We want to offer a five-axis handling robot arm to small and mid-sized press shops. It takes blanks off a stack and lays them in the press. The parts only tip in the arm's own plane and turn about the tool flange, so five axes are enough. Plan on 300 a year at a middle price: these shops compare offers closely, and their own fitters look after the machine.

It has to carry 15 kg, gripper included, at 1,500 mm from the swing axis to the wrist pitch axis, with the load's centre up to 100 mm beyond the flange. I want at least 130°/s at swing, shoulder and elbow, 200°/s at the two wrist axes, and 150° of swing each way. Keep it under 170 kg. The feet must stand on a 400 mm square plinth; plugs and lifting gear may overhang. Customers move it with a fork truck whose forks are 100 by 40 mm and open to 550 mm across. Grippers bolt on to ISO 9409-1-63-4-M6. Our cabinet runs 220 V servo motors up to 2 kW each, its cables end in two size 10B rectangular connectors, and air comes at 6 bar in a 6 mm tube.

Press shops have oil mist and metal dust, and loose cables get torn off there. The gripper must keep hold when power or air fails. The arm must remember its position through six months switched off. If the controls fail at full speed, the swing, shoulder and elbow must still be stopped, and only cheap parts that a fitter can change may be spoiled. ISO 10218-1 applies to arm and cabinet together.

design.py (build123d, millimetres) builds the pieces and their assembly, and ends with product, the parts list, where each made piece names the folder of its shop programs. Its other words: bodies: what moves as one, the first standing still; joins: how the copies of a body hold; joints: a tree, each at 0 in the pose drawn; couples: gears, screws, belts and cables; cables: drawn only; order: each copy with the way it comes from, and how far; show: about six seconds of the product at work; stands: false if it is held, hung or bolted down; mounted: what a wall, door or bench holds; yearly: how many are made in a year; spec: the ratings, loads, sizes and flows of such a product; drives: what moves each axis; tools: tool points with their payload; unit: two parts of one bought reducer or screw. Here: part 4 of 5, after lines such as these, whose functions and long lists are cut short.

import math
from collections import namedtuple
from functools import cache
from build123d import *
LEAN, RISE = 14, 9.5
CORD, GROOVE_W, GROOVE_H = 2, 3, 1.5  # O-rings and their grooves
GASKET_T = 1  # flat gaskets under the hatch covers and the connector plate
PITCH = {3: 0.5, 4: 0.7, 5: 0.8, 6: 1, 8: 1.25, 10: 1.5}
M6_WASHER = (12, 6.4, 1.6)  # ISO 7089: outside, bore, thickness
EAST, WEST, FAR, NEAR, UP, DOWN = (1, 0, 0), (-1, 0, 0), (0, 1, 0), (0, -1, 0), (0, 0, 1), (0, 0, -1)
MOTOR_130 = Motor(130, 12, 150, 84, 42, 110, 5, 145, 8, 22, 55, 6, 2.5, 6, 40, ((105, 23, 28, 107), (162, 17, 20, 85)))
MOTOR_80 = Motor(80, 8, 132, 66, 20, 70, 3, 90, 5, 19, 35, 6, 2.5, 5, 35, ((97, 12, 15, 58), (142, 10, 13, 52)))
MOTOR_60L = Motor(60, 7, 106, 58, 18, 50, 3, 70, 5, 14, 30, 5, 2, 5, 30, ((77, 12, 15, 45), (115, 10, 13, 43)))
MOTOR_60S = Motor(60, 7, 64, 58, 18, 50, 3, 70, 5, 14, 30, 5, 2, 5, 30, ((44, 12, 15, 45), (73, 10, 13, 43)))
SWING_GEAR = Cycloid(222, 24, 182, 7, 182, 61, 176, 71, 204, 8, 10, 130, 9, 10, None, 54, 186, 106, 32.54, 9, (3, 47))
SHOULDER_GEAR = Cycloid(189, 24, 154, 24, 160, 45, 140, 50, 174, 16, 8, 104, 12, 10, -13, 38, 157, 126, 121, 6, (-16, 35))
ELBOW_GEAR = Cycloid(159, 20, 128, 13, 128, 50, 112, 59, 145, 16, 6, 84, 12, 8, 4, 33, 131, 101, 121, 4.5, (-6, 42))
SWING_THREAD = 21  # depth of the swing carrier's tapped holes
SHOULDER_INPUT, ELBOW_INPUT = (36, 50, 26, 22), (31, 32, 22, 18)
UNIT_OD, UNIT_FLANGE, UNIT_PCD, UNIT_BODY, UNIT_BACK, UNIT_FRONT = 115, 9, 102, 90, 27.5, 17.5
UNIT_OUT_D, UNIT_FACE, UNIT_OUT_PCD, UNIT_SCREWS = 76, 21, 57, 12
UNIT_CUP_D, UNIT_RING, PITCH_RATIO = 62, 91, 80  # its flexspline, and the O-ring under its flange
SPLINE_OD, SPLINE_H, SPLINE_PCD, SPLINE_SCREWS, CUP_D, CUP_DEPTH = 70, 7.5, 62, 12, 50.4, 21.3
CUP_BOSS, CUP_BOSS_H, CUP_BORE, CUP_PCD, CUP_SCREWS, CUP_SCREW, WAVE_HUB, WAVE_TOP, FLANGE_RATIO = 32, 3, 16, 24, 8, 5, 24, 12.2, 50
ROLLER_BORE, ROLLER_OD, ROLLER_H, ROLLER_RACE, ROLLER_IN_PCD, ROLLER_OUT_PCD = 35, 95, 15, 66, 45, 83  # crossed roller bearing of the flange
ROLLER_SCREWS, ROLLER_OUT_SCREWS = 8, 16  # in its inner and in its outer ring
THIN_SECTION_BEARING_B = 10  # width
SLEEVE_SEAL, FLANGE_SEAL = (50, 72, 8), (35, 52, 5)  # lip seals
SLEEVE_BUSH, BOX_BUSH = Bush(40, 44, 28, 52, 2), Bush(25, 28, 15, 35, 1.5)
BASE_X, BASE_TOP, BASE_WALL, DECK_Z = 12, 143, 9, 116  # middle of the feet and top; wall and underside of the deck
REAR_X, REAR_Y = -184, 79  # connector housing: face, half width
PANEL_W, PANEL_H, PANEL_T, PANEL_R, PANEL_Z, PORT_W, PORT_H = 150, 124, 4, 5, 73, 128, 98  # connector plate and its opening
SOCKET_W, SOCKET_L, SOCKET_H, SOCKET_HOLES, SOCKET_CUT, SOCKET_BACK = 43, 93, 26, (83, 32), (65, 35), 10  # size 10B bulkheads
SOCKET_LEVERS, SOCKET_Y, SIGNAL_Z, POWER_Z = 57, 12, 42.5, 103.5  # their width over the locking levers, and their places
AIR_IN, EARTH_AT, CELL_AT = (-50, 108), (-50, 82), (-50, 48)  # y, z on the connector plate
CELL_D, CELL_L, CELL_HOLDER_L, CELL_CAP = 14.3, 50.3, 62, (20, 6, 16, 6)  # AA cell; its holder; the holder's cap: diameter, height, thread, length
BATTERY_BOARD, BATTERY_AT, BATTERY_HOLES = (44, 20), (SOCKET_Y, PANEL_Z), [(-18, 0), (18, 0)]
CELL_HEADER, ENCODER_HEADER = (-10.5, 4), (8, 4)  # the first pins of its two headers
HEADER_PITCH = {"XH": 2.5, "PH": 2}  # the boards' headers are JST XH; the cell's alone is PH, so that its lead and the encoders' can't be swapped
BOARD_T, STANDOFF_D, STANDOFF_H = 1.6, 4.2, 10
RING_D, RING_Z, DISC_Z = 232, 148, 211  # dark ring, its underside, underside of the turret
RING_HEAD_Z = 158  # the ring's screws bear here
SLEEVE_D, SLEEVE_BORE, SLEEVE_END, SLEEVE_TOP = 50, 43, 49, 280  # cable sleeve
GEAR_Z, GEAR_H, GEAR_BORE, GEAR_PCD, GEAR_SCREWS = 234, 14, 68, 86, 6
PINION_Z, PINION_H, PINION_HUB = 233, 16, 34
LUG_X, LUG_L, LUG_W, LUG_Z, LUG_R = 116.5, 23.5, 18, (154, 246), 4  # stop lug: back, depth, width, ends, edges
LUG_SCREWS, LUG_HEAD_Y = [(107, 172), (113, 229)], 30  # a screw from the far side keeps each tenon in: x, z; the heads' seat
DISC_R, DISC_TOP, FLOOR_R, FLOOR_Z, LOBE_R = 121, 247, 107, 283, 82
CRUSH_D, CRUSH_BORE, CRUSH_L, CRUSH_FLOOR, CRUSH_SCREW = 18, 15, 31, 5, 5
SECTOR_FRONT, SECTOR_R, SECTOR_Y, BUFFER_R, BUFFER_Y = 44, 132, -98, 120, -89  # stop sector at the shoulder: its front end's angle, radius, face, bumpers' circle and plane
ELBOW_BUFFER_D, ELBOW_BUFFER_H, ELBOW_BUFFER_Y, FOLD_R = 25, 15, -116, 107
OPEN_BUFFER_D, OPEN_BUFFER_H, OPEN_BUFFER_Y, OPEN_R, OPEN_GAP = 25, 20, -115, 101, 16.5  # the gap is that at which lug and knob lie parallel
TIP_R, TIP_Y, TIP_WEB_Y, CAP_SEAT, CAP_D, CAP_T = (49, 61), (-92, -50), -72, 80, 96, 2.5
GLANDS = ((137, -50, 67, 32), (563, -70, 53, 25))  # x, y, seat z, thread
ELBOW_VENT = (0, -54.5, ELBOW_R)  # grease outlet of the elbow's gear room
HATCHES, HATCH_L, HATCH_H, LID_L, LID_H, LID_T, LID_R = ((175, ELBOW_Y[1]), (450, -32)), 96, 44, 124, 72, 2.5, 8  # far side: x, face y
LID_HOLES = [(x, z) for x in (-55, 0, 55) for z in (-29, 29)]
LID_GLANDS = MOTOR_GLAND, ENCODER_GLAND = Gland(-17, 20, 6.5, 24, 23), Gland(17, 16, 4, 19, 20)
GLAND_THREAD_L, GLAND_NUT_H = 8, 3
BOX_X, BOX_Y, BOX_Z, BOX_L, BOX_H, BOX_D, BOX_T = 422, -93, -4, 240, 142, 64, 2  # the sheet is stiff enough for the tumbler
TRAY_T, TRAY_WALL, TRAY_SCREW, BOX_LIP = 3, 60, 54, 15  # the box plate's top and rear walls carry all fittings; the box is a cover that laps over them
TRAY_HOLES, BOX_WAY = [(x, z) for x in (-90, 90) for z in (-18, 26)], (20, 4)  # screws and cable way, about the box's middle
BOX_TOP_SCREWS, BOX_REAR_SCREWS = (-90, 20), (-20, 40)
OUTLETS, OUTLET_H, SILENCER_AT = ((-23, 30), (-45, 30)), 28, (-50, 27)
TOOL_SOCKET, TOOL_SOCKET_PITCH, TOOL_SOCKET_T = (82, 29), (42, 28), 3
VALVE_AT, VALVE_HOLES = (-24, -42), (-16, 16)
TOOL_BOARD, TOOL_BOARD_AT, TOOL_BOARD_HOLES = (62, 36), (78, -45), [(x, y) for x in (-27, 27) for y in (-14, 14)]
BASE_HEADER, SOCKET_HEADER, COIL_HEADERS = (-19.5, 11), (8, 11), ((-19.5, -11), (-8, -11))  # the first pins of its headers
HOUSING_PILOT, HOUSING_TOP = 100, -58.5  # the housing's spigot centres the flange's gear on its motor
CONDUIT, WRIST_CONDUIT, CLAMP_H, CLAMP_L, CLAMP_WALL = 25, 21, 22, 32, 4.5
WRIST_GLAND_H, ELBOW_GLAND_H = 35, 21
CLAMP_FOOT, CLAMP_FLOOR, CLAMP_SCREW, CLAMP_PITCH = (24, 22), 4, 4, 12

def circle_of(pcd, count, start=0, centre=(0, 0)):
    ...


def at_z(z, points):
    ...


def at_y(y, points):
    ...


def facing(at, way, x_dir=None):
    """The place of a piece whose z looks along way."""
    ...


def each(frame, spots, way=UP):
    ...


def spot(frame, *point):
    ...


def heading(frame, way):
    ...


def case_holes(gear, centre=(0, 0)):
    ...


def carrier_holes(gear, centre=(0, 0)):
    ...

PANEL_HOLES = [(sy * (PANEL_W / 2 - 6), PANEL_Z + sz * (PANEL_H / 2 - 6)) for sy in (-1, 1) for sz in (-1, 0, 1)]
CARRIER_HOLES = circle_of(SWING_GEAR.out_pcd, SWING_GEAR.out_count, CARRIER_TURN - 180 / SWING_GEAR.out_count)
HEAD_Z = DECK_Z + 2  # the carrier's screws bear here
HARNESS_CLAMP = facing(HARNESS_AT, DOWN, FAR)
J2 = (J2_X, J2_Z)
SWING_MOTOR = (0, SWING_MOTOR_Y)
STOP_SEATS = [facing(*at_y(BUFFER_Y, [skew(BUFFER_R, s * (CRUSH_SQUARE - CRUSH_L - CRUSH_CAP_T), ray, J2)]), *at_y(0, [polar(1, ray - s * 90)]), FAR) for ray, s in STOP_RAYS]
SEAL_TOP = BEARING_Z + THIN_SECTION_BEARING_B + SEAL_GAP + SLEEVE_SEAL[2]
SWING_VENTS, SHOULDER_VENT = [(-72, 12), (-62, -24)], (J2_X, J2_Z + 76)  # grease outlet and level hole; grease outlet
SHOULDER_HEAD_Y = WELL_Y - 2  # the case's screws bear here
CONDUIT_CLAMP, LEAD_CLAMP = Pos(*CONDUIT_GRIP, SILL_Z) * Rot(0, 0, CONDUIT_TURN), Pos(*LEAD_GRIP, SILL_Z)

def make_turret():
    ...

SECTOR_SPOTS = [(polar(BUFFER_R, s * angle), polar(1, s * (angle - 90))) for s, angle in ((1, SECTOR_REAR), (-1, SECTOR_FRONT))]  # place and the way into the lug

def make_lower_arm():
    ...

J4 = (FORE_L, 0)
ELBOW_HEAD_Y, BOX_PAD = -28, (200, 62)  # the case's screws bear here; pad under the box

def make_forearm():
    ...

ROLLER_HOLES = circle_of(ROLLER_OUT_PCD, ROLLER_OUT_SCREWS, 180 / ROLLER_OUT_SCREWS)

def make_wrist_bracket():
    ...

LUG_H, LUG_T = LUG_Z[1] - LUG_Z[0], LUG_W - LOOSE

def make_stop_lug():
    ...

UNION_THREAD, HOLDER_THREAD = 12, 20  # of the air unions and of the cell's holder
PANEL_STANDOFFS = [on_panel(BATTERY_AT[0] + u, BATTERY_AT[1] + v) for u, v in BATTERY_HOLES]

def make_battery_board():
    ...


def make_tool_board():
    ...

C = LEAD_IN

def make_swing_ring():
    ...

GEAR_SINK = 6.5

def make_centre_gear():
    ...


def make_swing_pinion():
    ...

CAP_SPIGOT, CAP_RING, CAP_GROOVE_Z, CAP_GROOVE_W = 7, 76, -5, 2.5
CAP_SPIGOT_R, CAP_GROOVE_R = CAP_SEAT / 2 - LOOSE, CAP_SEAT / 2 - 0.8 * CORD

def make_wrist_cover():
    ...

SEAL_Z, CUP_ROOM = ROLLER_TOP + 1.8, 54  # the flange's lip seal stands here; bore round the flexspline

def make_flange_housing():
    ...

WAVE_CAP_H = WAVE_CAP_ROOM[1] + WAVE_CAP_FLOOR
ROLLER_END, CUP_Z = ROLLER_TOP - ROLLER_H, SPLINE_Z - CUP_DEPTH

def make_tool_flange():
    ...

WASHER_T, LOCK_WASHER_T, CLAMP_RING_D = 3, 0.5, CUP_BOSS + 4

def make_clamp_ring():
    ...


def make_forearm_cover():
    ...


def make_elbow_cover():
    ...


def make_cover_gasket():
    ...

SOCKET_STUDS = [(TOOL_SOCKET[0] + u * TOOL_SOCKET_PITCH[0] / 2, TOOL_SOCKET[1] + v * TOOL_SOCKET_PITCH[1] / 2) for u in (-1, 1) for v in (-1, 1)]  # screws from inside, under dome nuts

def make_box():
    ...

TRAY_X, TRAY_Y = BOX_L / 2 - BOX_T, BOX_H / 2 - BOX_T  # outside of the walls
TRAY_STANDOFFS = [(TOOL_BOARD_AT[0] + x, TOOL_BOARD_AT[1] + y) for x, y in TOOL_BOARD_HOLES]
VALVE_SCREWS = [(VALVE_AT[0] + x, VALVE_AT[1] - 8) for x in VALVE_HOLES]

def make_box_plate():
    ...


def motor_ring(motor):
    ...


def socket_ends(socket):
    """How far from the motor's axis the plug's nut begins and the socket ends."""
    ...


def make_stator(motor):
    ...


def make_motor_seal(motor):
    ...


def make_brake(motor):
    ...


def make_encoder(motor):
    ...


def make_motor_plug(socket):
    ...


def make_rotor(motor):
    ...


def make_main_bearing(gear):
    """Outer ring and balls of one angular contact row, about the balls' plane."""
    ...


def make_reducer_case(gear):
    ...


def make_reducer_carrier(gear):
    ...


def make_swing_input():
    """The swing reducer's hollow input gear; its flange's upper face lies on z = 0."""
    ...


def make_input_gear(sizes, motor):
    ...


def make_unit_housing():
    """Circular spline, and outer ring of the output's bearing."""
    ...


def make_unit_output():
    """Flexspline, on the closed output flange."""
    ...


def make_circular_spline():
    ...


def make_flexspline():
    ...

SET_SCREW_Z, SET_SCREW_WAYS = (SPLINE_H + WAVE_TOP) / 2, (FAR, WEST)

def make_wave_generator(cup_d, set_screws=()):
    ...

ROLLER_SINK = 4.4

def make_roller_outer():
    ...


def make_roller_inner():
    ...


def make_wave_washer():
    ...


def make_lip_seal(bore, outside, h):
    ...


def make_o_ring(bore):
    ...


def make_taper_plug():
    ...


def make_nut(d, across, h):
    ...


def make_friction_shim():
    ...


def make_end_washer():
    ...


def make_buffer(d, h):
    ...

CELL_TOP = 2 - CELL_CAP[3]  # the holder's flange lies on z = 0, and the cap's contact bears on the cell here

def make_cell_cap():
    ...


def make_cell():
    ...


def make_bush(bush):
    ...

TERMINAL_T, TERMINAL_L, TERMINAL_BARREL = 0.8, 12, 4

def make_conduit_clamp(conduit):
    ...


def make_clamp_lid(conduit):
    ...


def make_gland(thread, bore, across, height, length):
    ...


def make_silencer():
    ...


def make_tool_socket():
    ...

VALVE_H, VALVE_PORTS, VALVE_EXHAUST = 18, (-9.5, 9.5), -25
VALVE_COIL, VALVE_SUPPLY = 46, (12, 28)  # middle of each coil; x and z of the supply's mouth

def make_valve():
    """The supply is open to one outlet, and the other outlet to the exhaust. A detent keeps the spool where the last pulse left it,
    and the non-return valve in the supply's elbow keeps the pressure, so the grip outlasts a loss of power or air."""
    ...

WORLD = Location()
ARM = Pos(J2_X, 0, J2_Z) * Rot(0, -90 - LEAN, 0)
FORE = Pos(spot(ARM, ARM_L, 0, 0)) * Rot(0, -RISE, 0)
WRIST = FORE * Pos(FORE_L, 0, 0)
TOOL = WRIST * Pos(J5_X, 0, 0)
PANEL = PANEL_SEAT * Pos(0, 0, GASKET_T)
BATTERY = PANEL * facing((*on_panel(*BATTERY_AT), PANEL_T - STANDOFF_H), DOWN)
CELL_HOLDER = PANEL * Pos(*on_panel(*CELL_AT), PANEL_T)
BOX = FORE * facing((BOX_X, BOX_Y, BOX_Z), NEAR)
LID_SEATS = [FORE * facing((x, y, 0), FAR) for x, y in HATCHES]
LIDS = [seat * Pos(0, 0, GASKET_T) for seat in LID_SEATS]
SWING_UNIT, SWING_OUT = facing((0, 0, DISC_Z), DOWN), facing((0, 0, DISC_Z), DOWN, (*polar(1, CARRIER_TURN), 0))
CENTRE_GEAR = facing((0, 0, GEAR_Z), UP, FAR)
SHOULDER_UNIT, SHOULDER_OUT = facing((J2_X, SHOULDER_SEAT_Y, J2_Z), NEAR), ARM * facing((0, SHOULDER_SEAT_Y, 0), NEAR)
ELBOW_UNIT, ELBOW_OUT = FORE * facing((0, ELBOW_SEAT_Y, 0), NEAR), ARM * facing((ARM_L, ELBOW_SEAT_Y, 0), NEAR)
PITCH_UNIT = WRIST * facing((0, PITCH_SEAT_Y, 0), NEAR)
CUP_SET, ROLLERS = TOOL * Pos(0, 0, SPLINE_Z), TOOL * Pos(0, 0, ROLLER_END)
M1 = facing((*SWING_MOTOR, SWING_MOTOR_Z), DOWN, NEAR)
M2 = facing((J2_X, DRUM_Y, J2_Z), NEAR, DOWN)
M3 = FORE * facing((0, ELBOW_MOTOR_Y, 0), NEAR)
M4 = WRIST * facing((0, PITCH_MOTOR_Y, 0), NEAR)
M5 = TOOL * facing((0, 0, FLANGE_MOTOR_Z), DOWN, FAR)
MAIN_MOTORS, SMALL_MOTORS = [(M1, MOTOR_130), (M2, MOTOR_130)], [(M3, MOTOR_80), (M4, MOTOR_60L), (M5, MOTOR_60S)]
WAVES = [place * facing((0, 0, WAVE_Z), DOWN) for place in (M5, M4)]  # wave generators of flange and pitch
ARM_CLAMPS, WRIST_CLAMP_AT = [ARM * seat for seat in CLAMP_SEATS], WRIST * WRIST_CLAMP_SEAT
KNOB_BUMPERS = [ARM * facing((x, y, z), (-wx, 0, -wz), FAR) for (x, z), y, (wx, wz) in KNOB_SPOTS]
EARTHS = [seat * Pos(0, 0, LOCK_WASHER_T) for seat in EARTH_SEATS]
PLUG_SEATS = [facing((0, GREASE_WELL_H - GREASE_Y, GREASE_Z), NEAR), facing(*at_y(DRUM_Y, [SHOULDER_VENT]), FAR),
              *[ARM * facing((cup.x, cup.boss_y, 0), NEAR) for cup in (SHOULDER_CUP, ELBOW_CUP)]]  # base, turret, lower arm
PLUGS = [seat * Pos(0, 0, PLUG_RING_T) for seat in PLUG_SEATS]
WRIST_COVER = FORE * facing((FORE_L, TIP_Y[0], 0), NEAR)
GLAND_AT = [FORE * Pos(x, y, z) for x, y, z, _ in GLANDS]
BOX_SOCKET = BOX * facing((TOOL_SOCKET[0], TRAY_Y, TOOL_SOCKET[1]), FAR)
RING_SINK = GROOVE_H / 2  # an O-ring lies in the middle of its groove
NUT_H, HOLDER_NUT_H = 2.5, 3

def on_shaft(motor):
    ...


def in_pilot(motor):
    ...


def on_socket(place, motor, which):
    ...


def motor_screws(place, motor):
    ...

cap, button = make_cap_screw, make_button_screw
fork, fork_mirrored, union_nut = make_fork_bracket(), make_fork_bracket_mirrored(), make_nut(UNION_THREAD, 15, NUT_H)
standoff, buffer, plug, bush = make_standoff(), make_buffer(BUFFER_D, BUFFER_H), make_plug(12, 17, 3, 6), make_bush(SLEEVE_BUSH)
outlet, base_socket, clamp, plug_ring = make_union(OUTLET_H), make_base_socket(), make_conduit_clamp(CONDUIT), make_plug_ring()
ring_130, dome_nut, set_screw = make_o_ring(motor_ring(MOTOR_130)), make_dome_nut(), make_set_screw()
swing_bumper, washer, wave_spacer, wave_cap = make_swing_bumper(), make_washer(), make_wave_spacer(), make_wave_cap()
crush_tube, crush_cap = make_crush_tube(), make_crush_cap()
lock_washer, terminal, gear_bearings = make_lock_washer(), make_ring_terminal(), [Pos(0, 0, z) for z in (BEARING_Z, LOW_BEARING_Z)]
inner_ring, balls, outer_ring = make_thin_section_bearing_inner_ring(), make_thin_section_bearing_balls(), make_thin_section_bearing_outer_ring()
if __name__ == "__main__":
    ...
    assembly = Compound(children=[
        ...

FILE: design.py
        CELL_HOLDER * Pos(0, 0, CELL_TOP - CELL_L) * make_cell(),  # Cell-1
        CELL_HOLDER * Pos(0, 0, 2) * make_cell_cap(),  # Cell cap-1
        *[p * standoff for p in each(PANEL, at_z(PANEL_T, PANEL_STANDOFFS), DOWN)],  # Battery standoff
        BATTERY * make_battery_board(),  # Battery board-1
        *[p * button(3, 6) for p in each(BATTERY, at_z(BOARD_T, BATTERY_HOLES))],  # Battery board screw
        SWING_OUT * make_reducer_carrier(SWING_GEAR),  # Swing reducer carrier-1
        *[p * cap(10, 40) for p in each(WORLD, at_z(HEAD_Z, CARRIER_HOLES), DOWN)],  # Swing carrier screw
        SWING_UNIT * Pos(0, 0, SWING_GEAR.face - RING_SINK) * make_o_ring(SWING_GEAR.face_ring),  # Swing carrier O-ring-1
        SWING_UNIT * make_reducer_case(SWING_GEAR),  # Swing reducer case-1
        *[SWING_UNIT * Pos(0, 0, z) * make_main_bearing(SWING_GEAR) for z in SWING_GEAR.rows],  # Swing main bearing
        SWING_UNIT * Pos(0, 0, RING_SINK) * make_o_ring(SWING_GEAR.seat_ring),  # Swing case O-ring-1
        Pos(0, 0, RING_Z) * make_swing_ring(),  # Swing ring-1
        *[p * cap(10, 70) for p in each(WORLD, at_z(RING_HEAD_Z, case_holes(SWING_GEAR)), DOWN)],  # Swing case screw
        CENTRE_GEAR * make_swing_input(),  # Swing reducer input-1
        CENTRE_GEAR * make_centre_gear(),  # Centre gear-1
        *[p * cap(6, 16) for p in each(CENTRE_GEAR, at_z(GEAR_H - GEAR_SINK, circle_of(GEAR_PCD, GEAR_SCREWS)))],  # Centre gear screw
        *[p * inner_ring for p in gear_bearings],  # Gear bearing inner
        *[p * balls for p in gear_bearings],  # Gear bearing balls
        *[p * outer_ring for p in gear_bearings],  # Gear bearing outer
        gear_bearings[0] * Pos(0, 0, THIN_SECTION_BEARING_B) * make_wave_washer(),  # Wave washer-1
        facing((0, 0, SEAL_TOP), DOWN) * make_lip_seal(*SLEEVE_SEAL),  # Sleeve seal-1
        WORLD * make_turret(),  # Turret-1
        CONDUIT_CLAMP * clamp,  # Turret conduit clamp-1
        CONDUIT_CLAMP * make_clamp_lid(CONDUIT),  # Turret conduit clamp lid-1
        LEAD_CLAMP * make_conduit_clamp(WRIST_CONDUIT),  # Turret lead clamp-1
        LEAD_CLAMP * make_clamp_lid(WRIST_CONDUIT),  # Turret lead clamp lid-1
        facing((LUG_X, (LUG_W - LUG_T) / 2, LUG_Z[0]), EAST, UP) * make_stop_lug(),  # Stop lug-1
        *[p * cap(6, 35) for p in each(WORLD, at_y(LUG_HEAD_Y, LUG_SCREWS), FAR)],  # Stop lug screw
        *[p * crush_tube for p in STOP_SEATS],  # Crush tube
        *[p * Pos(0, 0, CRUSH_FLOOR) * cap(CRUSH_SCREW, 16) for p in STOP_SEATS],  # Crush tube screw
        *[p * Pos(0, 0, CRUSH_L) * crush_cap for p in STOP_SEATS],  # Crush cap
        PLUGS[1] * plug,  # Shoulder grease plug-1
        *[p * make_taper_plug() for p in each(WORLD, at_z(FLOOR_Z, SWING_VENTS))],  # Swing grease plug
        M1 * make_stator(MOTOR_130),  # Swing motor-1
        M1 * make_brake(MOTOR_130),  # Swing brake-1
        M1 * make_encoder(MOTOR_130),  # Swing encoder-1
        M1 * in_pilot(MOTOR_130) * make_motor_seal(MOTOR_130),  # Swing motor seal-1
        M1 * Rot(0, 0, 180) * make_rotor(MOTOR_130),  # Swing motor rotor-1
        facing((*SWING_MOTOR, PINION_Z), UP, FAR) * make_swing_pinion(),  # Swing pinion-1
        facing((*SWING_MOTOR, PINION_Z), DOWN) * make_end_washer(),  # Pinion washer-1
        facing((*SWING_MOTOR, PINION_Z - WASHER_T), DOWN) * cap(6, 20),  # Pinion screw-1
        M1 * Pos(0, 0, -RING_SINK) * ring_130,  # Swing motor O-ring-1
        *[p * cap(8, 25) for p in motor_screws(M1, MOTOR_130)],  # Swing motor screw
        SHOULDER_UNIT * make_reducer_case(SHOULDER_GEAR),  # Shoulder reducer case-1
        *[SHOULDER_UNIT * Pos(0, 0, z) * make_main_bearing(SHOULDER_GEAR) for z in SHOULDER_GEAR.rows],  # Shoulder main bearing
        SHOULDER_OUT * make_reducer_carrier(SHOULDER_GEAR),  # Shoulder reducer carrier-1
        SHOULDER_OUT * Pos(0, 0, SHOULDER_GEAR.face) * make_friction_shim(),  # Friction shim-1
        M2 * on_shaft(MOTOR_130) * make_input_gear(SHOULDER_INPUT, MOTOR_130),  # Shoulder reducer input-1
        M2 * on_shaft(MOTOR_130) * Pos(0, 0, SHOULDER_INPUT[1] + SHOULDER_INPUT[3]) * cap(6, 40),  # Shoulder input screw-1
        SHOULDER_UNIT * Pos(0, 0, RING_SINK) * make_o_ring(SHOULDER_GEAR.seat_ring),  # Shoulder case O-ring-1
        SHOULDER_OUT * Pos(0, 0, SHOULDER_GEAR.face - RING_SINK) * make_o_ring(SHOULDER_GEAR.face_ring),  # Shoulder carrier O-ring-1
        *[p * cap(8, 55) for p in each(WORLD, at_y(SHOULDER_HEAD_Y, case_holes(SHOULDER_GEAR, J2)), FAR)],  # Shoulder case screw

        *[p * cap(10, 80) for p in each(SHOULDER_OUT, at_z(SHOULDER_GEAR.head, carrier_holes(SHOULDER_GEAR)), DOWN)],  # Shoulder carrier screw
        M2 * make_stator(MOTOR_130),  # Shoulder motor-1
        M2 * make_brake(MOTOR_130),  # Shoulder brake-1
        M2 * make_encoder(MOTOR_130),  # Shoulder encoder-1
        M2 * in_pilot(MOTOR_130) * make_motor_seal(MOTOR_130),  # Shoulder motor seal-1
        M2 * make_rotor(MOTOR_130),  # Shoulder motor rotor-1
        M2 * Pos(0, 0, -RING_SINK) * ring_130,  # Shoulder motor O-ring-1
        *[p * cap(8, 25) for p in motor_screws(M2, MOTOR_130)],  # Shoulder motor screw
        ARM * make_lower_arm(),  # Lower arm-1
        *[p * plug for p in PLUGS[2:]],  # Arm grease plug
        *[ARM * facing((x, BUFFER_Y, z), (-wx, 0, -wz)) * buffer for (x, z), (wx, wz) in SECTOR_SPOTS],  # Arm bumper
        KNOB_BUMPERS[0] * make_buffer(ELBOW_BUFFER_D, ELBOW_BUFFER_H),  # Elbow bumper-1
        KNOB_BUMPERS[1] * make_buffer(OPEN_BUFFER_D, OPEN_BUFFER_H),  # Opening bumper-1
        *[p * clamp for p in ARM_CLAMPS],  # Conduit clamp
        *[p * make_clamp_lid(CONDUIT) for p in ARM_CLAMPS],  # Conduit clamp lid
        ELBOW_UNIT * make_reducer_case(ELBOW_GEAR),  # Elbow reducer case-1
        *[ELBOW_UNIT * Pos(0, 0, z) * make_main_bearing(ELBOW_GEAR) for z in ELBOW_GEAR.rows],  # Elbow main bearing
        ELBOW_OUT * make_reducer_carrier(ELBOW_GEAR),  # Elbow reducer carrier-1
        M3 * on_shaft(MOTOR_80) * make_input_gear(ELBOW_INPUT, MOTOR_80),  # Elbow reducer input-1
        M3 * on_shaft(MOTOR_80) * Pos(0, 0, ELBOW_INPUT[1] + ELBOW_INPUT[3]) * cap(5, 35),  # Elbow input screw-1
        ELBOW_UNIT * Pos(0, 0, RING_SINK) * make_o_ring(ELBOW_GEAR.seat_ring),  # Elbow case O-ring-1
        ELBOW_OUT * Pos(0, 0, ELBOW_GEAR.face - RING_SINK) * make_o_ring(ELBOW_GEAR.face_ring),  # Elbow carrier O-ring-1
        *[p * washer for p in each(FORE, at_y(ELBOW_HEAD_Y, case_holes(ELBOW_GEAR)), FAR)],  # Elbow case washer
        *[p * cap(6, 60) for p in each(FORE, at_y(ELBOW_HEAD_Y + M6_WASHER[2], case_holes(ELBOW_GEAR)), FAR)],  # Elbow case screw
        *[p * cap(8, 70) for p in each(ELBOW_OUT, at_z(ELBOW_GEAR.head, carrier_holes(ELBOW_GEAR)), DOWN)],  # Elbow carrier screw
        M3 * make_stator(MOTOR_80),  # Elbow motor-1
        M3 * make_brake(MOTOR_80),  # Elbow brake-1
        M3 * make_encoder(MOTOR_80),  # Elbow encoder-1
        M3 * in_pilot(MOTOR_80) * make_motor_seal(MOTOR_80),  # Elbow motor seal-1
        M3 * make_rotor(MOTOR_80),  # Elbow motor rotor-1
        M3 * Pos(0, 0, -RING_SINK) * make_o_ring(motor_ring(MOTOR_80)),  # Elbow motor O-ring-1
        *[p * cap(5, 20) for p in motor_screws(M3, MOTOR_80)],  # Elbow motor screw
        FORE * make_forearm(),  # Forearm-1
        FORE * facing(Vector(ELBOW_VENT) - (0, 0, C), UP) * make_taper_plug(),  # Elbow grease plug-1
        GLAND_AT[0] * make_gland(GLANDS[0][3], CONDUIT, 36, ELBOW_GLAND_H, 12),  # Elbow gland-1
        GLAND_AT[1] * make_gland(GLANDS[1][3], WRIST_CONDUIT, 33, WRIST_GLAND_H, 12),  # Wrist guide-1
        LIDS[0] * make_elbow_cover(),  # Elbow cover-1
        LIDS[1] * make_forearm_cover(),  # Forearm cover-1
        *[p * make_cover_gasket() for p in LID_SEATS],  # Cover gasket
        *[p * button(4, 10) for lid in LIDS for p in each(lid, at_z(LID_T, LID_HOLES))],  # Cover screw
        LIDS[0] * Pos(MOTOR_GLAND.x, 0, LID_T) * make_gland(*MOTOR_GLAND[1:], GLAND_THREAD_L),  # Motor gland-1
        LIDS[0] * Pos(ENCODER_GLAND.x, 0, LID_T) * make_gland(*ENCODER_GLAND[1:], GLAND_THREAD_L),  # Encoder gland-1
        LIDS[0] * facing((MOTOR_GLAND.x, 0, 0), DOWN) * make_nut(MOTOR_GLAND.thread, MOTOR_GLAND.across, GLAND_NUT_H),  # Motor gland nut-1
        LIDS[0] * facing((ENCODER_GLAND.x, 0, 0), DOWN) * make_nut(ENCODER_GLAND.thread, ENCODER_GLAND.across, GLAND_NUT_H),  # Encoder gland nut-1
        BOX * make_box_plate(),  # Box plate-1
        BOX * Pos(*BOX_WAY, 0) * make_bush(BOX_BUSH),  # Box bush-1
        *[p * button(5, 12) for p in each(BOX, at_z(TRAY_T, TRAY_HOLES))],  # Box plate screw
        BOX * Pos(*VALVE_AT, TRAY_T) * make_valve(),  # Valve-1
        *[p * cap(3, 22) for p in each(BOX, at_z(TRAY_T + VALVE_H, VALVE_SCREWS))],  # Valve screw
        *[p * standoff for p in each(BOX, at_z(0, TRAY_STANDOFFS))],  # Tool standoff
        BOX * Pos(*TOOL_BOARD_AT, STANDOFF_H) * make_tool_board(),  # Tool board-1
        *[p * button(3, 6) for p in each(BOX, at_z(STANDOFF_H + BOARD_T, TRAY_STANDOFFS))],  # Tool board screw
        BOX * make_box(),  # Box-1
        *[p * button(3, 6) for p in each(BOX, [(x, BOX_H / 2, TRAY_SCREW) for x in BOX_TOP_SCREWS], FAR) + each(BOX, [(-BOX_L / 2, y, TRAY_SCREW) for y in BOX_REAR_SCREWS], WEST)],  # Box screw
        *[p * outlet for p in each(BOX, at_y(TRAY_Y, OUTLETS), FAR)],  # Air outlet
        BOX * facing((-TRAY_X, *SILENCER_AT), WEST) * make_silencer(),  # Silencer-1
        *[p * union_nut for p in each(BOX, at_y(TRAY_Y - TRAY_T, OUTLETS), NEAR) + each(BOX, [(TRAY_T - TRAY_X, *SILENCER_AT)], EAST)],  # Box nut
        BOX_SOCKET * make_tool_socket(),  # Tool socket-1
        *[p * cap(4, 10) for p in each(BOX, at_y(TRAY_Y - TRAY_T, SOCKET_STUDS), NEAR)],  # Tool socket screw
        *[p * dome_nut for p in each(BOX, at_y(TRAY_Y + TOOL_SOCKET_T, SOCKET_STUDS), FAR)],  # Tool socket nut
        WRIST_COVER * make_wrist_cover(),  # Wrist cover-1
        WRIST_COVER * Pos(0, 0, CAP_GROOVE_Z + CAP_GROOVE_W / 2) * make_o_ring(CAP_GROOVE_R + CAP_SEAT / 2 - CORD),  # Wrist cover O-ring-1
        PITCH_UNIT * make_unit_output(),  # Pitch reducer output-1
        *[p * cap(4, 20) for p in each(FORE, at_y(TIP_WEB_Y, circle_of(UNIT_OUT_PCD, UNIT_SCREWS, 0, J4)), NEAR)],  # Pitch output screw
        PITCH_UNIT * make_unit_housing(),  # Pitch reducer housing-1
        *[p * cap(4, 20) for p in each(PITCH_UNIT, at_z(UNIT_FLANGE, circle_of(UNIT_PCD, UNIT_SCREWS)))],  # Pitch housing screw
        PITCH_UNIT * Pos(0, 0, RING_SINK) * make_o_ring(UNIT_RING),  # Pitch housing O-ring-1
        WAVES[1] * make_wave_generator(UNIT_CUP_D),  # Pitch reducer input-1
        M4 * make_stator(MOTOR_60L),  # Pitch motor-1
        M4 * make_brake(MOTOR_60L),  # Pitch brake-1
        M4 * make_encoder(MOTOR_60L),  # Pitch encoder-1
        M4 * in_pilot(MOTOR_60L) * make_motor_seal(MOTOR_60L),  # Pitch motor seal-1
        M4 * make_rotor(MOTOR_60L),  # Pitch motor rotor-1
        M4 * Pos(0, 0, -RING_SINK) * make_o_ring(motor_ring(MOTOR_60L)),  # Pitch motor O-ring-1
        *[p * cap(5, 16) for p in motor_screws(M4, MOTOR_60L)],  # Pitch motor screw
        WRIST * make_wrist_bracket(),  # Wrist bracket-1
        WRIST_CLAMP_AT * make_conduit_clamp(WRIST_CONDUIT),  # Wrist clamp-1
        WRIST_CLAMP_AT * make_clamp_lid(WRIST_CONDUIT),  # Wrist clamp lid-1
        M5 * make_stator(MOTOR_60S),  # Flange motor-1
        M5 * make_brake(MOTOR_60S),  # Flange brake-1
        M5 * make_encoder(MOTOR_60S),  # Flange encoder-1
        M5 * in_pilot(MOTOR_60S) * make_motor_seal(MOTOR_60S),  # Flange motor seal-1
        M5 * make_rotor(MOTOR_60S),  # Flange motor rotor-1
        M5 * Pos(0, 0, -RING_SINK) * make_o_ring(motor_ring(MOTOR_60S)),  # Flange motor O-ring-1
        *[p * cap(5, 16) for p in motor_screws(M5, MOTOR_60S)],  # Flange motor screw
        WAVES[0] * make_wave_generator(CUP_D, SET_SCREW_WAYS),  # Wave generator-1
        *[p * Pos(0, 0, WAVE_TOP) * wave_spacer for p in WAVES],  # Wave spacer
        *[p * Pos(0, 0, -WAVE_CAP_H) * wave_cap for p in WAVES],  # Wave cap
        *[p * facing((0, 0, -WAVE_CAP_H), DOWN) * cap(5, 12) for p in WAVES],  # Wave cap screw
        *[WAVES[0] * facing(Vector(way) * WAVE_HUB / 2 + Vector(0, 0, SET_SCREW_Z), way) * set_screw for way in SET_SCREW_WAYS],  # Set screw
        CUP_SET * make_circular_spline(),  # Circular spline-1
        *[p * cap(3, 16) for p in each(CUP_SET, at_z(SPLINE_H, circle_of(SPLINE_PCD, SPLINE_SCREWS)))],  # Spline screw
        CUP_SET * make_flexspline(),  # Flexspline-1
        TOOL * Pos(0, 0, CUP_Z + CUP_BOSS_H) * make_clamp_ring(),  # Clamp ring-1
        *[p * cap(CUP_SCREW, 16) for p in each(TOOL, at_z(CUP_Z + CUP_BOSS_H + WASHER_T, circle_of(CUP_PCD, CUP_SCREWS)))],  # Flexspline screw
        TOOL * make_flange_housing(),  # Flange housing-1
        TOOL * Pos(0, 0, HOUSING_TOP - RING_SINK) * make_o_ring(SPLINE_OD),  # Flange housing O-ring-1
        TOOL * Pos(0, 0, SEAL_Z) * make_lip_seal(*FLANGE_SEAL),  # Flange seal-1
        ROLLERS * make_roller_outer(),  # Flange bearing outer-1
        ROLLERS * make_roller_inner(),  # Flange bearing inner-1
        *[p * cap(4, 60) for p in each(ROLLERS, at_z(0, ROLLER_HOLES), DOWN)],  # Flange housing screw
        *[p * cap(4, 16) for p in each(ROLLERS, at_z(ROLLER_H - ROLLER_SINK, circle_of(ROLLER_IN_PCD, ROLLER_SCREWS, 22.5)))],  # Tool flange screw
        TOOL * make_tool_flange(),  # Tool flange-1
        *[on_socket(place, motor, 0) * make_motor_plug(motor.sockets[0]) for place, motor in MAIN_MOTORS],  # Main power plug
        *[on_socket(place, motor, 1) * make_motor_plug(motor.sockets[1]) for place, motor in MAIN_MOTORS],  # Main encoder plug
        *[on_socket(place, motor, 0) * make_motor_plug(MOTOR_80.sockets[0]) for place, motor in SMALL_MOTORS],  # Small power plug
        *[on_socket(place, motor, 1) * make_motor_plug(MOTOR_80.sockets[1]) for place, motor in SMALL_MOTORS],  # Small encoder plug
    ])


# ================================================================ product
WHITE, GREY, MOTOR_PAINT = "#ececf0 paint", "#565c68 paint", "#3a3a3e paint"


def made(folder, material, finish):
    return {"folder": folder, "material": material, "finish": finish}


def bought(name, material, finish, grams, threads=()):
    return {"bought": name, "material": material, "finish": finish, "grams": grams, **({"threads": list(threads)} if threads else {})}


def thread(male, d, start, end, pitch=None):
    return {"male": male, "d": d, "pitch": pitch or PITCH[d], "from": [round(v, 3) for v in start], "to": [round(v, 3) for v in end]}


def stud(d, length, pitch=None):
    return [thread(True, d, (0, 0, 0), (0, 0, -length), pitch)]


def tapped_in(d, spots, z0, z1, pitch=None):
    return [thread(False, d, (x, y, z0), (x, y, z1), pitch) for x, y in spots]


def servo(name, motor, watts, grams):
    label = f"AC servo motor, {motor.frame} frame, 220 V {watts} W, 3000 rpm, with shaft oil seal, thermal protector, 24 V spring brake and 23-bit absolute encoder"
    end = tapped_in(motor.end_screw, [(0, 0)], motor.length, motor.length - 19)
    power, signal = ([thread(True, s[1], (socket_ends(s)[1], 0, -s[0]), (socket_ends(s)[0], 0, -s[0]), 1)] for s in motor.sockets)
    return {f"{name} motor": bought(label, "aluminium 6061-T6", MOTOR_PAINT, round(0.56 * grams), power), f"{name} brake": bought(label, "aluminium 6061-T6", MOTOR_PAINT, round(0.14 * grams)),
            f"{name} encoder": bought(label, "aluminium 6061-T6", MOTOR_PAINT, round(0.05 * grams), signal), f"{name} motor rotor": bought(label, "steel C45", "bright steel", round(0.25 * grams), end),
            f"{name} motor seal": bought(label, "rubber NBR", "black rubber", round(motor.seal / 4))}


def holder(name, use, finish, grams):
    label = f"holder with snap lid, two M{CLAMP_SCREW} holes with steel sleeves, polyamide, {use}"
    return {name: bought(label, "PA6", finish, grams[0]), f"{name} lid": bought(label, "PA6", finish, grams[1])}


def divisible(name, gland, span, grams):
    size = f"M{gland.thread}x1.5"
    return {name: bought(f"divisible cable gland {size}, slit grommet for cable of {span} mm, nylon", "PA6", "#e6e6e6 plastic", grams[0], stud(gland.thread, GLAND_THREAD_L, 1.5)),
            f"{name} nut": bought(f"two-part lock nut {size}, {gland.across} across flats, {GLAND_NUT_H} high", "brass C360", "nickel", grams[1], tapped_in(gland.thread, [(0, 0)], 0, GLAND_NUT_H, 1.5))}


def motor_plug(use, socket, grams):
    start, end = socket_ends(socket)
    return bought(f"keyed angled plug M{socket[1]} x 1, {use}", "zinc", MOTOR_PAINT, grams, tapped_in(socket[1], [(0, 0)], 0, end - start, 1))


def cycloidal(name, gear, torque, grams, input_threads=()):
    label = f"cycloidal reducer, {'hollow, ' * (gear is SWING_GEAR)}{gear.od} mm, {gear.ratio} to 1, {torque} N m, with angular contact bearings and output seal"
    in_case = tapped_in(gear.screw, case_holes(gear), 0, gear.flange) * (gear is not SWING_GEAR)
    in_carrier = tapped_in(gear.out_screw, carrier_holes(gear), gear.face, gear.face - SWING_THREAD) * (gear is SWING_GEAR)
    return {f"{name} reducer case": bought(label, "alloy steel 42CrMo4", "grey steel", grams[0], in_case),
            f"{name} reducer carrier": bought(label, "alloy steel 42CrMo4", "grey steel", grams[1], in_carrier),
            f"{name} main bearing": bought(label, "bearing steel 100Cr6", "ground steel", grams[3]),
            f"{name} reducer input": bought(label, "case-hardening steel 16MnCr5", "bright steel", grams[2], input_threads),
            f"{name} case O-ring": {"bought": f"ORING {gear.seat_ring}x{CORD}"}, f"{name} carrier O-ring": {"bought": f"ORING {gear.face_ring}x{CORD}"}}


# Name: standard, count. The steel cap screws are of class 12.9, and all screws are set with thread locker.
FASTENERS = {"Fork screw": ("ISO4762 M10x25", 8), "Stop block screw": ("ISO4762 M8x45", 2), "Zero plate screw": ("ISO7380 M3x6", 2), "Type plate screw": ("ISO7380 M3x6", 2),
             "Connector plate screw": ("ISO7380 M4x12", len(PANEL_HOLES)), "Socket screw": ("ISO4762 M4x8", 8), "Earth stud": ("ISO7380 M4x10", 1), "Earth nut": ("ISO4032 M4", 1),
             "Earth screw": ("ISO7380 M4x10", 2), "Elbow case washer": ("ISO7089 M6", ELBOW_GEAR.count),
             "Battery standoff": (f"STANDOFF M3x{STANDOFF_H}", 2), "Battery board screw": ("ISO7380 M3x6", 2), "Swing carrier screw": ("ISO4762 M10x40", SWING_GEAR.out_count),
             "Swing case screw": ("ISO4762 M10x70", SWING_GEAR.count), "Centre gear screw": ("ISO4762 M6x16", GEAR_SCREWS), "Stop lug screw": ("ISO4762 M6x35", 2),
             "Pinion screw": ("ISO4762 M6x20", 1), "Swing motor screw": ("ISO4762 M8x25", 4), "Shoulder input screw": ("ISO4762 M6x40", 1),
             "Shoulder case screw": ("ISO4762 M8x55", SHOULDER_GEAR.count), "Shoulder carrier screw": ("ISO4762 M10x80", SHOULDER_GEAR.out_count),
             "Shoulder motor screw": ("ISO4762 M8x25", 4), "Elbow input screw": ("ISO4762 M5x35", 1), "Elbow case screw": ("ISO4762 M6x60", ELBOW_GEAR.count),
             "Elbow carrier screw": ("ISO4762 M8x70", ELBOW_GEAR.out_count), "Elbow motor screw": ("ISO4762 M5x20", 4), "Cover screw": ("ISO7380 M4x10", 2 * len(LID_HOLES)),
             "Box plate screw": ("ISO7380 M5x12", 4), "Valve screw": ("ISO4762 M3x22", 2), "Tool standoff": (f"STANDOFF M3x{STANDOFF_H}", 4), "Tool board screw": ("ISO7380 M3x6", 4),
             "Box screw": ("ISO7380 M3x6", 4), "Tool socket screw": ("ISO4762 M4x10", 4), "Tool socket nut": ("DIN1587 M4", 4), "Pitch output screw": ("ISO4762 M4x20", UNIT_SCREWS),
             "Pitch housing screw": ("ISO4762 M4x20", UNIT_SCREWS), "Clamp screw": (f"ISO7380 M{CLAMP_SCREW}x12", 12), "Pitch motor screw": ("ISO4762 M5x16", 4), "Flange motor screw": ("ISO4762 M5x16", 4),
             "Set screw": ("ISO4026 M3x5", 2), "Wave cap screw": ("ISO4762 M5x12", 2), "Spline screw": ("ISO4762 M3x16", SPLINE_SCREWS), "Flexspline screw": (f"ISO4762 M{CUP_SCREW}x16", CUP_SCREWS),
             "Flange housing screw": ("ISO4762 M4x60", ROLLER_OUT_SCREWS), "Tool flange screw": ("ISO4762 M4x16", ROLLER_SCREWS), "Crush tube screw": (f"ISO4762 M{CRUSH_SCREW}x16", 2)}
COUNT = {**{name: count for name, (_, count) in FASTENERS.items()}, "Fork bracket left": 2, "Fork bracket right": 2, "Swing grease plug": 2, "Arm grease plug": 2, "Arm bumper": 2, "Wave spacer": 2, "Wave cap": 2,
         "Cable bush": 2, "Conduit clamp": 2, "Conduit clamp lid": 2, "Air outlet": 2, "Box nut": 3, "Main power plug": 2, "Main encoder plug": 2, "Crush tube": 2, "Crush cap": 2,
         "Swing main bearing": 2, "Shoulder main bearing": 2, "Elbow main bearing": 2, "Swing bumper": 2, "Earth lock washer": 3, "Earth terminal": 3, "Plug sealing ring": len(PLUG_SEATS), "Cover gasket": 2}
STAINLESS = ("Zero plate screw", "Type plate screw", "Cover screw", "Box screw", "Tool socket screw", "Tool socket nut", "Flange housing screw")


def copies(*names):
    return [copy for name in names for copy in ([name] if name[0] == "@" or name[-1].isdigit() else [f"{name}-{k + 1}" for k in range(COUNT.get(name, 1))])]


CLAMPS = copies("Harness clamp", "Turret conduit clamp", "Turret lead clamp", "Conduit clamp", "Wrist clamp")


def small_plugs(number):
    return f"Small power plug-{number}", f"Small encoder plug-{number}"


def gear_bearing(number):
    return [f"Gear bearing {part}-{number}" for part in ("inner", "balls", "outer")]


def whole_motor(name):
    return [f"{name} {part}" for part in ("motor", "brake", "encoder", "motor rotor", "motor seal")]


def screws_of(clamp):
    """The two screws of a clamp."""
    return [f"Clamp screw-{2 * CLAMPS.index(clamp) + k}" for k in (1, 2)]


def lid_of(clamp):
    return clamp.replace("-", " lid-")


def whole_clamp(*names):
    return [copy for clamp in copies(*names) for copy in (clamp, lid_of(clamp), *screws_of(clamp))]


def put(*names, way=None, travel=None, frame=WORLD):
    return {"put": copies(*names), **({"from": heading(frame, way), "travel": travel} if way else {})}


def screw_on(clamp, place):
    return [put(clamp, way=UP, travel=10, frame=place), put(*screws_of(clamp), way=UP, travel=30, frame=place)]


def snap_shut(clamp, place):
    return put(lid_of(clamp), way=UP, travel=12, frame=place)


def group(name, *steps):
    return {"group": name, "steps": list(steps)}


def hinge(name, on, moves, frame, at, axis, limits=None):
    return {"name": name, "type": "hinge", "on": on, "moves": moves, "at": spot(frame, *at), "axis": heading(frame, axis), **({"range": limits} if limits else {})}


def on(body, frame, *points):
    """Stations of a cable: the body that carries it, its place and its way."""
    return [(body, Vector(spot(frame, *at)), Vector(heading(frame, way))) for at, way in points]


def cable(d, *stations, finish="black rubber"):
    return {"d": d, "finish": finish, "through": [[body, [round(v, 2) for v in at], [round(v, 4) for v in way]] for body, at, way in stations]}


def held(body, clamp):
    return on(body, clamp, *[((s * CLAMP_L / 2, 0, CLAMP_H), EAST) for s in (-1, 1)])


def laid(route, slot):
    """A lead that starts at its slot across a bundle's route, and keeps its place in the bundle."""
    before, stations = route[0][2], []
    offset = Vector(*slot, 0) - before * Vector(*slot, 0).dot(before)
    for body, at, way in route:
        offset, before = offset - (before + way) * (offset.dot(way) / (1 + before.dot(way))), way
        stations.append((body, at + offset, way))
    return stations


def plug_of(body, place, motor, which, side):
    """A cable's end in the angled plug on a motor's socket; side: the way that the cable leaves it."""
    along, _, d, reach = motor.sockets[which]
    return on(body, place, (Vector(reach - 0.4 * d, 0, -along) + Vector(side).normalized() * d / 2, -Vector(side)))


def earthed(body, place):
    return on(body, place, ((TERMINAL_L - 1, 0, TERMINAL_BARREL / 2), WEST))


def header_of(body, board, first_pin, poles, way, series="XH"):
    return on(body, board, ((first_pin[0] + HEADER_PITCH[series] * (poles - 1) / 2, first_pin[1], BOARD_T), way))


PINS_X = REAR_X - GASKET_T - PANEL_T + SOCKET_BACK  # where the leads leave the sockets' inserts
# In the base the harness runs round the near wall to its clamp, with slack to draw the connector plate out by 100 mm. Then it makes a free loop and rises through the sleeve:
# 0.5 m lies between that clamp and the turret's, and the leads are made for a twist of 360 degrees a metre each way
BASE_WAY = [*on("base", WORLD, ((-83, -11, 61), (0.6, -0.7, -0.3)), ((-65, -61, 42), (0.4, -0.9, -0.3)), ((-21, -90, 27), (1, -0.2, -0.1)), ((35, -89, 36), (1, 0.2, 0.2)), ((80, -62, 55), (0.5, 0.8, 0.4))),
            *held("base", HARNESS_CLAMP),
            *on("base", WORLD, ((77, 61, 57), (-0.5, 0.8, -0.4)), ((43, 87, 37), (-0.9, 0.2, -0.4)), ((-1, 78, 24), (-0.8, -0.6, -0.1)), ((-22, 39, 35), (0, -0.9, 0.5)), ((-11, 8, 68), (0.4, -0.4, 0.9)),
                ((0, 0, DECK_Z - SLEEVE_BUSH.flange_t), UP))]
# Each conduit is fast at both ends of each loop, and free between them. The loops are 345 mm long at the shoulder, 420 at the elbow and 560 at the wrist, whose loop stands out to the far side.
# Left to their own stiffness they keep 10 mm from the bowls' rims over the whole ranges, and bend to R69 at the shoulder, R73 at the elbow and R64 at the wrist at the least
CONDUIT_WAY = [*held("turret", CONDUIT_CLAMP), *on("turret", WORLD, ((86, -120, 299), (0.5, -0.85, -0.1)), ((151, -191, 335), (0.55, -0.35, 0.75))),
               *on("lower arm", ARM, ((3, -193, -1), (0.95, 0.3, -0.1))), *held("lower arm", ARM_CLAMPS[0]),
               *on("lower arm", ARM, ((200, -170, 0), (1, -0.08, 0)), ((400, -178, 0), EAST), ((540, -175, 0), EAST)),
               *held("lower arm", ARM_CLAMPS[1])]
ELBOW_WAY = [*on("forearm", FORE, ((23, -242, 32), (0.6, -0.4, 0.7)), ((82, -222, 96), (0.45, 0.75, 0.5)), ((92, -122, 145), (0.35, 0.9, 0.3)), ((121, -70, 137), (0.5, 0.7, -0.6))),
             *on("forearm", GLAND_AT[0], ((0, 0, ELBOW_GLAND_H), DOWN), ((0, 0, -12), DOWN))]
WRIST_WAY = [*on("forearm", GLAND_AT[1], ((0, 0, -12), UP), ((0, 0, WRIST_GLAND_H), UP)),
             *on("forearm", FORE, ((558, -41, 138), (-0.2, 0.85, 0.5)), ((528, 24, 147), (-0.7, 0.75, -0.05)), ((492, 102, 163), (0.1, 1, 0.15)), ((523, 152, 158), (0.8, 0.5, -0.3))),
             *on("forearm", FORE, ((577, 155, 132), (0.8, -0.4, -0.45))), *on("wrist", WRIST, ((-28, 47, 111), (0.45, -0.9, -0.05))),
             *held("wrist", WRIST_CLAMP_AT), *on("wrist", WRIST_CLAMP_AT, ((38, 0, CLAMP_H), EAST))]
FORE_WAY = on("forearm", FORE, ((200, -70, -14), (1, -0.1, -0.2)), ((400, -69, -22), EAST), ((497, -70, -22), EAST))
ARM_WAY = on("turret", WORLD, ((-8, 5, SLEEVE_TOP), UP)) + CONDUIT_WAY + ELBOW_WAY
MOTOR_WAY = on("turret", WORLD, ((8, -3, SLEEVE_TOP), UP), ((17, 0, 302), (1, 0.1, 1))) + held("turret", LEAD_CLAMP)
# Each lead's diameter, the height of its socket, and its slot in the sleeve: the nine of the arm lie in a circle of 17 mm and fill half their conduit
TUBE, EARTH, AIR, GREEN = 6, 2.5, "#2f6fd0 plastic", "#9bb82e plastic"
ARM_PACK = (-4.5, 0)

ARM_LEADS = {"elbow power": (6.5, POWER_Z, (0.7, -5.2)), "elbow encoder": (4, SIGNAL_Z, (-4.8, -4.3)), "pitch power": (5, POWER_Z, (-6, 0.4)), "pitch encoder": (4, SIGNAL_Z, (-4.2, 4.9)),
             "flange power": (5, POWER_Z, (5.6, 2)), "flange encoder": (4, SIGNAL_Z, (5.8, -2.8)), "tool": (4, SIGNAL_Z, (2.7, 5.9)), "air": (TUBE, None, (-0.2, 1.4)), "earth": (EARTH, POWER_Z, (-1.1, 7.1))}
MOTOR_LEADS = {"swing power": (9, POWER_Z, (7.7, 4.6), (2.7, 4.6)), "swing encoder": (6, SIGNAL_Z, (1.9, 9.6), (-4.7, 3.1)),  # and their slots toward the turret's clamp
               "shoulder power": (9, POWER_Z, (7.7, -4.6), (2.7, -4.6)), "shoulder encoder": (6, SIGNAL_Z, (1.9, -9.6), (-4.7, -3.1))}
WRIST_SLOTS = {"pitch power": (-2.2, 2.3), "pitch encoder": (2.7, 2.5), "flange power": (2.2, -2.3), "flange encoder": (-2.7, -2.5)}


def from_base(socket_z, slot):
    """From a lead's contacts, or from the air inlet, to the foot of the sleeve."""
    stations = laid(BASE_WAY[::-1], slot)[::-1]
    offset = stations[0][1] - BASE_WAY[0][1]
    start = (PINS_X, SOCKET_Y + 2.5 * offset.Y, socket_z + offset.Z) if socket_z else (PINS_X, *AIR_IN)
    return on("base", WORLD, (start, EAST)) + stations


def motor_lead(name, *end):
    d, socket_z, low, high = MOTOR_LEADS[name]
    return cable(d, *from_base(socket_z, low), *laid(MOTOR_WAY, high), *end)


def arm_lead(name, *end, route=ARM_WAY, finish="black rubber"):
    d, socket_z, (x, y) = ARM_LEADS[name]
    return cable(d, *from_base(socket_z, (ARM_PACK[0] + x, ARM_PACK[1] + y)), *laid(route, (x, y)), *end, finish=finish)


def wrist_lead(name, *end):
    return arm_lead(name, *laid(WRIST_WAY[:1] + FORE_WAY[::-1], WRIST_SLOTS[name])[:0:-1], *laid(WRIST_WAY, WRIST_SLOTS[name]), *end)


def lid_gland_way(gland):
    return on("forearm", LIDS[0], *[((gland.x, 0, z), UP) for z in (LID_T - GLAND_THREAD_L, LID_T + gland.height)])


def into_box(x, y):
    return on("forearm", BOX, ((BOX_WAY[0] + x, BOX_WAY[1] + y, -BOX_BUSH.seat / 2), UP))


VALVE, BOARD = BOX * Pos(*VALVE_AT, TRAY_T), BOX * Pos(*TOOL_BOARD_AT, STANDOFF_H)
# Supply rails, all from the cabinet, which fuses them and whose two-channel stop circuit cuts the drives and the brakes' 24 V:
#   motor power, 3 x 220 V from five servo drives, through the power socket: swing and shoulder 10 A rated, 30 A peak, 1.5 mm2 on 40 A contacts;
#     elbow 5.5 A, 16 A peak, 0.75 mm2; pitch 2.8 A and flange 1.6 A, 0.34 mm2. Each power cable has its brake pair, and an earth core for its motor and that link.
#   earth, from the power socket's earth contacts to the connector plate, to the base, and to the lower arm, which carries no motor: 2.5 mm2 each.
#   brakes, 24 V 3 A, one output of each drive: 0.9 A at swing and shoulder, 0.4 A at the elbow, 0.3 A at pitch and flange.
#   encoders, 5 V 0.1 A each from their drives, with an RS-485 pair, through the signal socket; 3.6 V, 0.25 mA in all, from the cell through the battery board.
#   tool, 24 V 2 A, through the signal socket to the tool board: the valve's two coils 0.15 A each from two outputs, two inputs and 24 V at the tool socket.
#   air, 6 bar, in one tube from the inlet to the valve; its outlets go to the top of the box, its exhaust to the silencer.
# The harness is made up and tested beforehand; its plugs go through the sleeve one by one, and two-part corrugated conduits, divisible glands and lidded holders close round it.
CABLES = [
    motor_lead("swing power", *on("turret", WORLD, ((112, 33, 339), (0.2, 0.5, 0.8)), ((72, 35, 401), (-0.8, -0.4, 0.4))), *plug_of("turret", M1, MOTOR_130, 0, (-0.3, -1, 0))),
    motor_lead("swing encoder", *on("turret", WORLD, ((100, 18, 345), (0.2, 0.4, 0.9)), ((68, 28, 411), (-0.7, -0.1, 0.7))), *plug_of("turret", M1, MOTOR_130, 1, (-0.2, -1, 0.8))),
    motor_lead("shoulder power", *on("turret", WORLD, ((118, 24, 306), (0.6, 0.8, 0))), *plug_of("turret", M2, MOTOR_130, 0, (0.1, -0.5, 1))),
    motor_lead("shoulder encoder", *on("turret", WORLD, ((112, 30, 318), (0.3, 0.9, 0.1)), ((124, 120, 338), (0.3, 1, 0.1))), *plug_of("turret", M2, MOTOR_130, 1, (0, -1, 0.3))),
    arm_lead("elbow power", *on("forearm", FORE, ((143, -47, 10), (0.35, 0.55, -0.75))), *lid_gland_way(MOTOR_GLAND), *plug_of("forearm", M3, MOTOR_80, 0, (1, 0, 0.4))),
    arm_lead("elbow encoder", *on("forearm", FORE, ((172, -51, 11), (0.85, 0.3, -0.45))), *lid_gland_way(ENCODER_GLAND), *plug_of("forearm", M3, MOTOR_80, 1, (1, 0, 0.8))),
    wrist_lead("pitch power", *on("wrist", WRIST, ((56, 38, -6), (-0.4, 0.9, -0.1))), *plug_of("wrist", M4, MOTOR_60L, 0, (0.2, 0, 1))),
    wrist_lead("pitch encoder", *on("wrist", WRIST, ((58, 24, -14), FAR), ((58, 85, -10), FAR)), *plug_of("wrist", M4, MOTOR_60L, 1, (0.6, 0, 1))),
    wrist_lead("flange power", *on("wrist", WRIST, ((66, 18, 4), (-0.1, 0.9, -0.2))), *plug_of("wrist", M5, MOTOR_60S, 0, (0.3, -1, 0))),
    wrist_lead("flange encoder", *on("wrist", WRIST, ((67, 34, 10), (0.2, 1, 0.4))), *plug_of("wrist", M5, MOTOR_60S, 1, (0.5, -1, 0))),
    arm_lead("tool", *on("forearm", FORE, ((185, -64, -27), (1, -0.1, 0.2)), ((405, -52, 12), EAST)), *into_box(3, 5), *on("forearm", BOX, ((52, -6, 42), (0.6, -0.8, 0))), *header_of("forearm", BOARD, BASE_HEADER, 6, DOWN)),
    arm_lead("air", *on("forearm", FORE, ((194, -65, -22), (1, 0.2, 0.2)), ((405, -52, -3), EAST)), *into_box(3, -3), *on("forearm", BOX, ((25, -27, 28), (-0.4, -0.9, 0.3))),
             *on("forearm", VALVE, ((VALVE_SUPPLY[0] + 14, 0, VALVE_SUPPLY[1]), WEST), ((VALVE_SUPPLY[0] - 2, 0, VALVE_SUPPLY[1]), WEST)), finish=AIR),
    arm_lead("earth", *on("lower arm", ARM, ((540, -183, -8), (1, 0, -0.1)), ((608, -172, -22), (1, 0.2, 0))), *earthed("lower arm", EARTHS[2]), route=ARM_WAY[:-len(ELBOW_WAY) - 3], finish=GREEN),
    cable(CONDUIT, *CONDUIT_WAY, *ELBOW_WAY),
    cable(WRIST_CONDUIT, *WRIST_WAY),
    cable(EARTH, *on("base", WORLD, ((PINS_X, -16, 112), EAST), ((-158, -18, 98), (0, -0.2, -1))), *earthed("base", EARTHS[0]), finish=GREEN),
    cable(EARTH, *on("base", WORLD, ((PINS_X, 40, 108), EAST), ((-119, 47, 93), (1, 0.1, -0.1)), ((-60, 74, 83), (1, 0.1, 0.1)), ((-45, 56, 94), (-0.3, -0.8, 0.4)), ((-74, 44, 106), (-0.9, -0.4, 0.2))),
          *earthed("base", EARTHS[1]), finish=GREEN),
    cable(3, *on("base", CELL_HOLDER, ((0, 0, -CELL_HOLDER_L), DOWN)), *on("base", WORLD, ((-108, -48, 66), (0, 0.2, 1)), ((-140, -6, 78), (-0.6, 0.8, -0.1))), *header_of("base", BATTERY, CELL_HEADER, 2, DOWN, "PH")),
    cable(3, *header_of("base", BATTERY, ENCODER_HEADER, 2, UP), *on("base", WORLD, ((-154, 36, 66), (0, 0.6, -0.8)), ((PINS_X, 41, 52), WEST))),  # to the encoders' pins
    *[cable(TUBE, *on("forearm", VALVE, ((x, 16, VALVE_H / 2), FAR)), *on("forearm", BOX, *[((u, y, z), FAR) for y in (TRAY_Y - 12, TRAY_Y)]), finish=AIR) for x, (u, z) in zip(VALVE_PORTS[::-1], OUTLETS)],
    cable(TUBE, *on("forearm", VALVE, ((VALVE_EXHAUST, 0, VALVE_H + 2), UP)), *on("forearm", BOX, ((-66, -45, 43), (-1, -0.2, 0.1)), *[((x, *SILENCER_AT), WEST) for x in (10 - TRAY_X, -TRAY_X)]), finish=AIR),
    cable(3, *header_of("forearm", BOARD, COIL_HEADERS[0], 2, UP), *on("forearm", BOX, ((45, -53, 38), WEST)), *on("forearm", VALVE, ((VALVE_COIL + 8, -8, VALVE_H + 4), DOWN))),  # grip coil
    cable(3, *header_of("forearm", BOARD, COIL_HEADERS[1], 2, UP), *on("forearm", BOX, ((45, -60, 44), WEST), ((-55, -60, 40), WEST)), *on("forearm", VALVE, ((-VALVE_COIL - 4, -8, VALVE_H + 4), DOWN))),  # release coil
    cable(5, *header_of("forearm", BOARD, SOCKET_HEADER, 4, UP), *on("forearm", BOX, ((86, -5, TOOL_SOCKET[1] + 6), FAR)), *on("forearm", BOX_SOCKET, ((0, 0, -12), UP))),  # tool socket
]

UNIT_25 = f"strain wave reducer, housed unit 25, {PITCH_RATIO} to 1, 63 N m, with crossed roller bearing, output seal and self-aligning wave generator, keyed bore 14"
CUP_20 = f"strain wave reducer, cup component set 20, {FLANGE_RATIO} to 1, 25 N m, bore 14"
ROLLER_BEARING, BALL_BEARING = f"bolted crossed roller bearing 35 x 95 x 15, {ROLLER_OUT_SCREWS} holes outside, sealed on both sides and greased, static 22.3 kN", "thin section bearing 60 x 78 x 10, radial, 11.4 kN"
PLUG_10 = bought("taper screw plug M10x1, 8 long, hexagon socket 5", "mild steel S235", "zinc steel", 4, stud(10, 8, 1))
PLUG_12 = bought("screw plug DIN908 M12x1.5, steel, hexagon socket 6", "mild steel S235", "zinc steel", 13, stud(12, 12, 1.5))
NUT_12 = bought("hex lock nut M12x1, 15 across flats, 2.5 high", "brass C360", "nickel", 2, tapped_in(UNION_THREAD, [(0, 0)], 0, NUT_H, 1))
NUT_20 = bought("hex lock nut M20x1.5, 24 across flats, 3 high", "brass C360", "nickel", 4.7, tapped_in(HOLDER_THREAD, [(0, 0)], 0, HOLDER_NUT_H, 1.5))
AA_HOLDER = "panel-mount battery holder for one AA cell, M20 x 1.5, with screw cap and sprung contact"
ELBOW_POSE = RISE - LEAN  # the forearm stands so far from square to the lower arm

product = {
    "name": "Five-axis handling robot arm, 15 kg, 1500 mm",
    "yearly": 300,
    "pieces": {
        "Base": made("base", "cast iron", GREY), "Cable sleeve": made("cable_sleeve", "steel C45", "blackened steel"),
        "Fork bracket left": made("fork_bracket_left", "mild steel S235", "#737a88 paint"), "Fork bracket right": made("fork_bracket_right", "mild steel S235", "#737a88 paint"),
        "Stop block": made("stop_block", "structural steel S355", GREY), "Stop lug": made("stop_lug", "alloy steel 42CrMo4", WHITE),
        "Zero plate": made("zero_plate", "stainless steel 304", "stainless steel"), "Type plate": made("type_plate", "stainless steel 304", "stainless steel"),
        "Connector plate": made("connector_plate", "mild steel S235", GREY), "Battery board": made("battery_board", "FR4", "green plastic"),
        "Swing ring": made("swing_ring", "structural steel S355", GREY), "Centre gear": made("centre_gear", "case-hardening steel 16MnCr5", "bright steel"),
        "Swing pinion": made("swing_pinion", "case-hardening steel 16MnCr5", "bright steel"), "Turret": made("turret", "ductile iron", WHITE),
        # The crush tubes are turned from normalised bar of 360 to 450 MPa tensile strength; bright drawn bar would fold too hard, and crack.
        "Crush tube": made("crush_tube", "mild steel S235", WHITE), "Crush cap": made("crush_cap", "steel C45", WHITE),
        # The A356 castings are solution treated and aged to T6.
        "Lower arm": made("lower_arm", "aluminium A356", WHITE), "Forearm": made("forearm", "aluminium A356", WHITE),
        "Elbow cover": made("elbow_cover", "aluminium 5052-H32", WHITE), "Forearm cover": made("forearm_cover", "aluminium 5052-H32", WHITE),
        "Box": made("box", "steel DC01", WHITE), "Box plate": made("box_plate", "steel DC01", WHITE), "Tool board": made("tool_board", "FR4", "green plastic"),
        "Wrist cover": made("wrist_cover", "aluminium 6061-T6", WHITE), "Wrist bracket": made("wrist_bracket", "aluminium A356", WHITE),
        "Flange housing": made("flange_housing", "aluminium 6061-T6", WHITE),
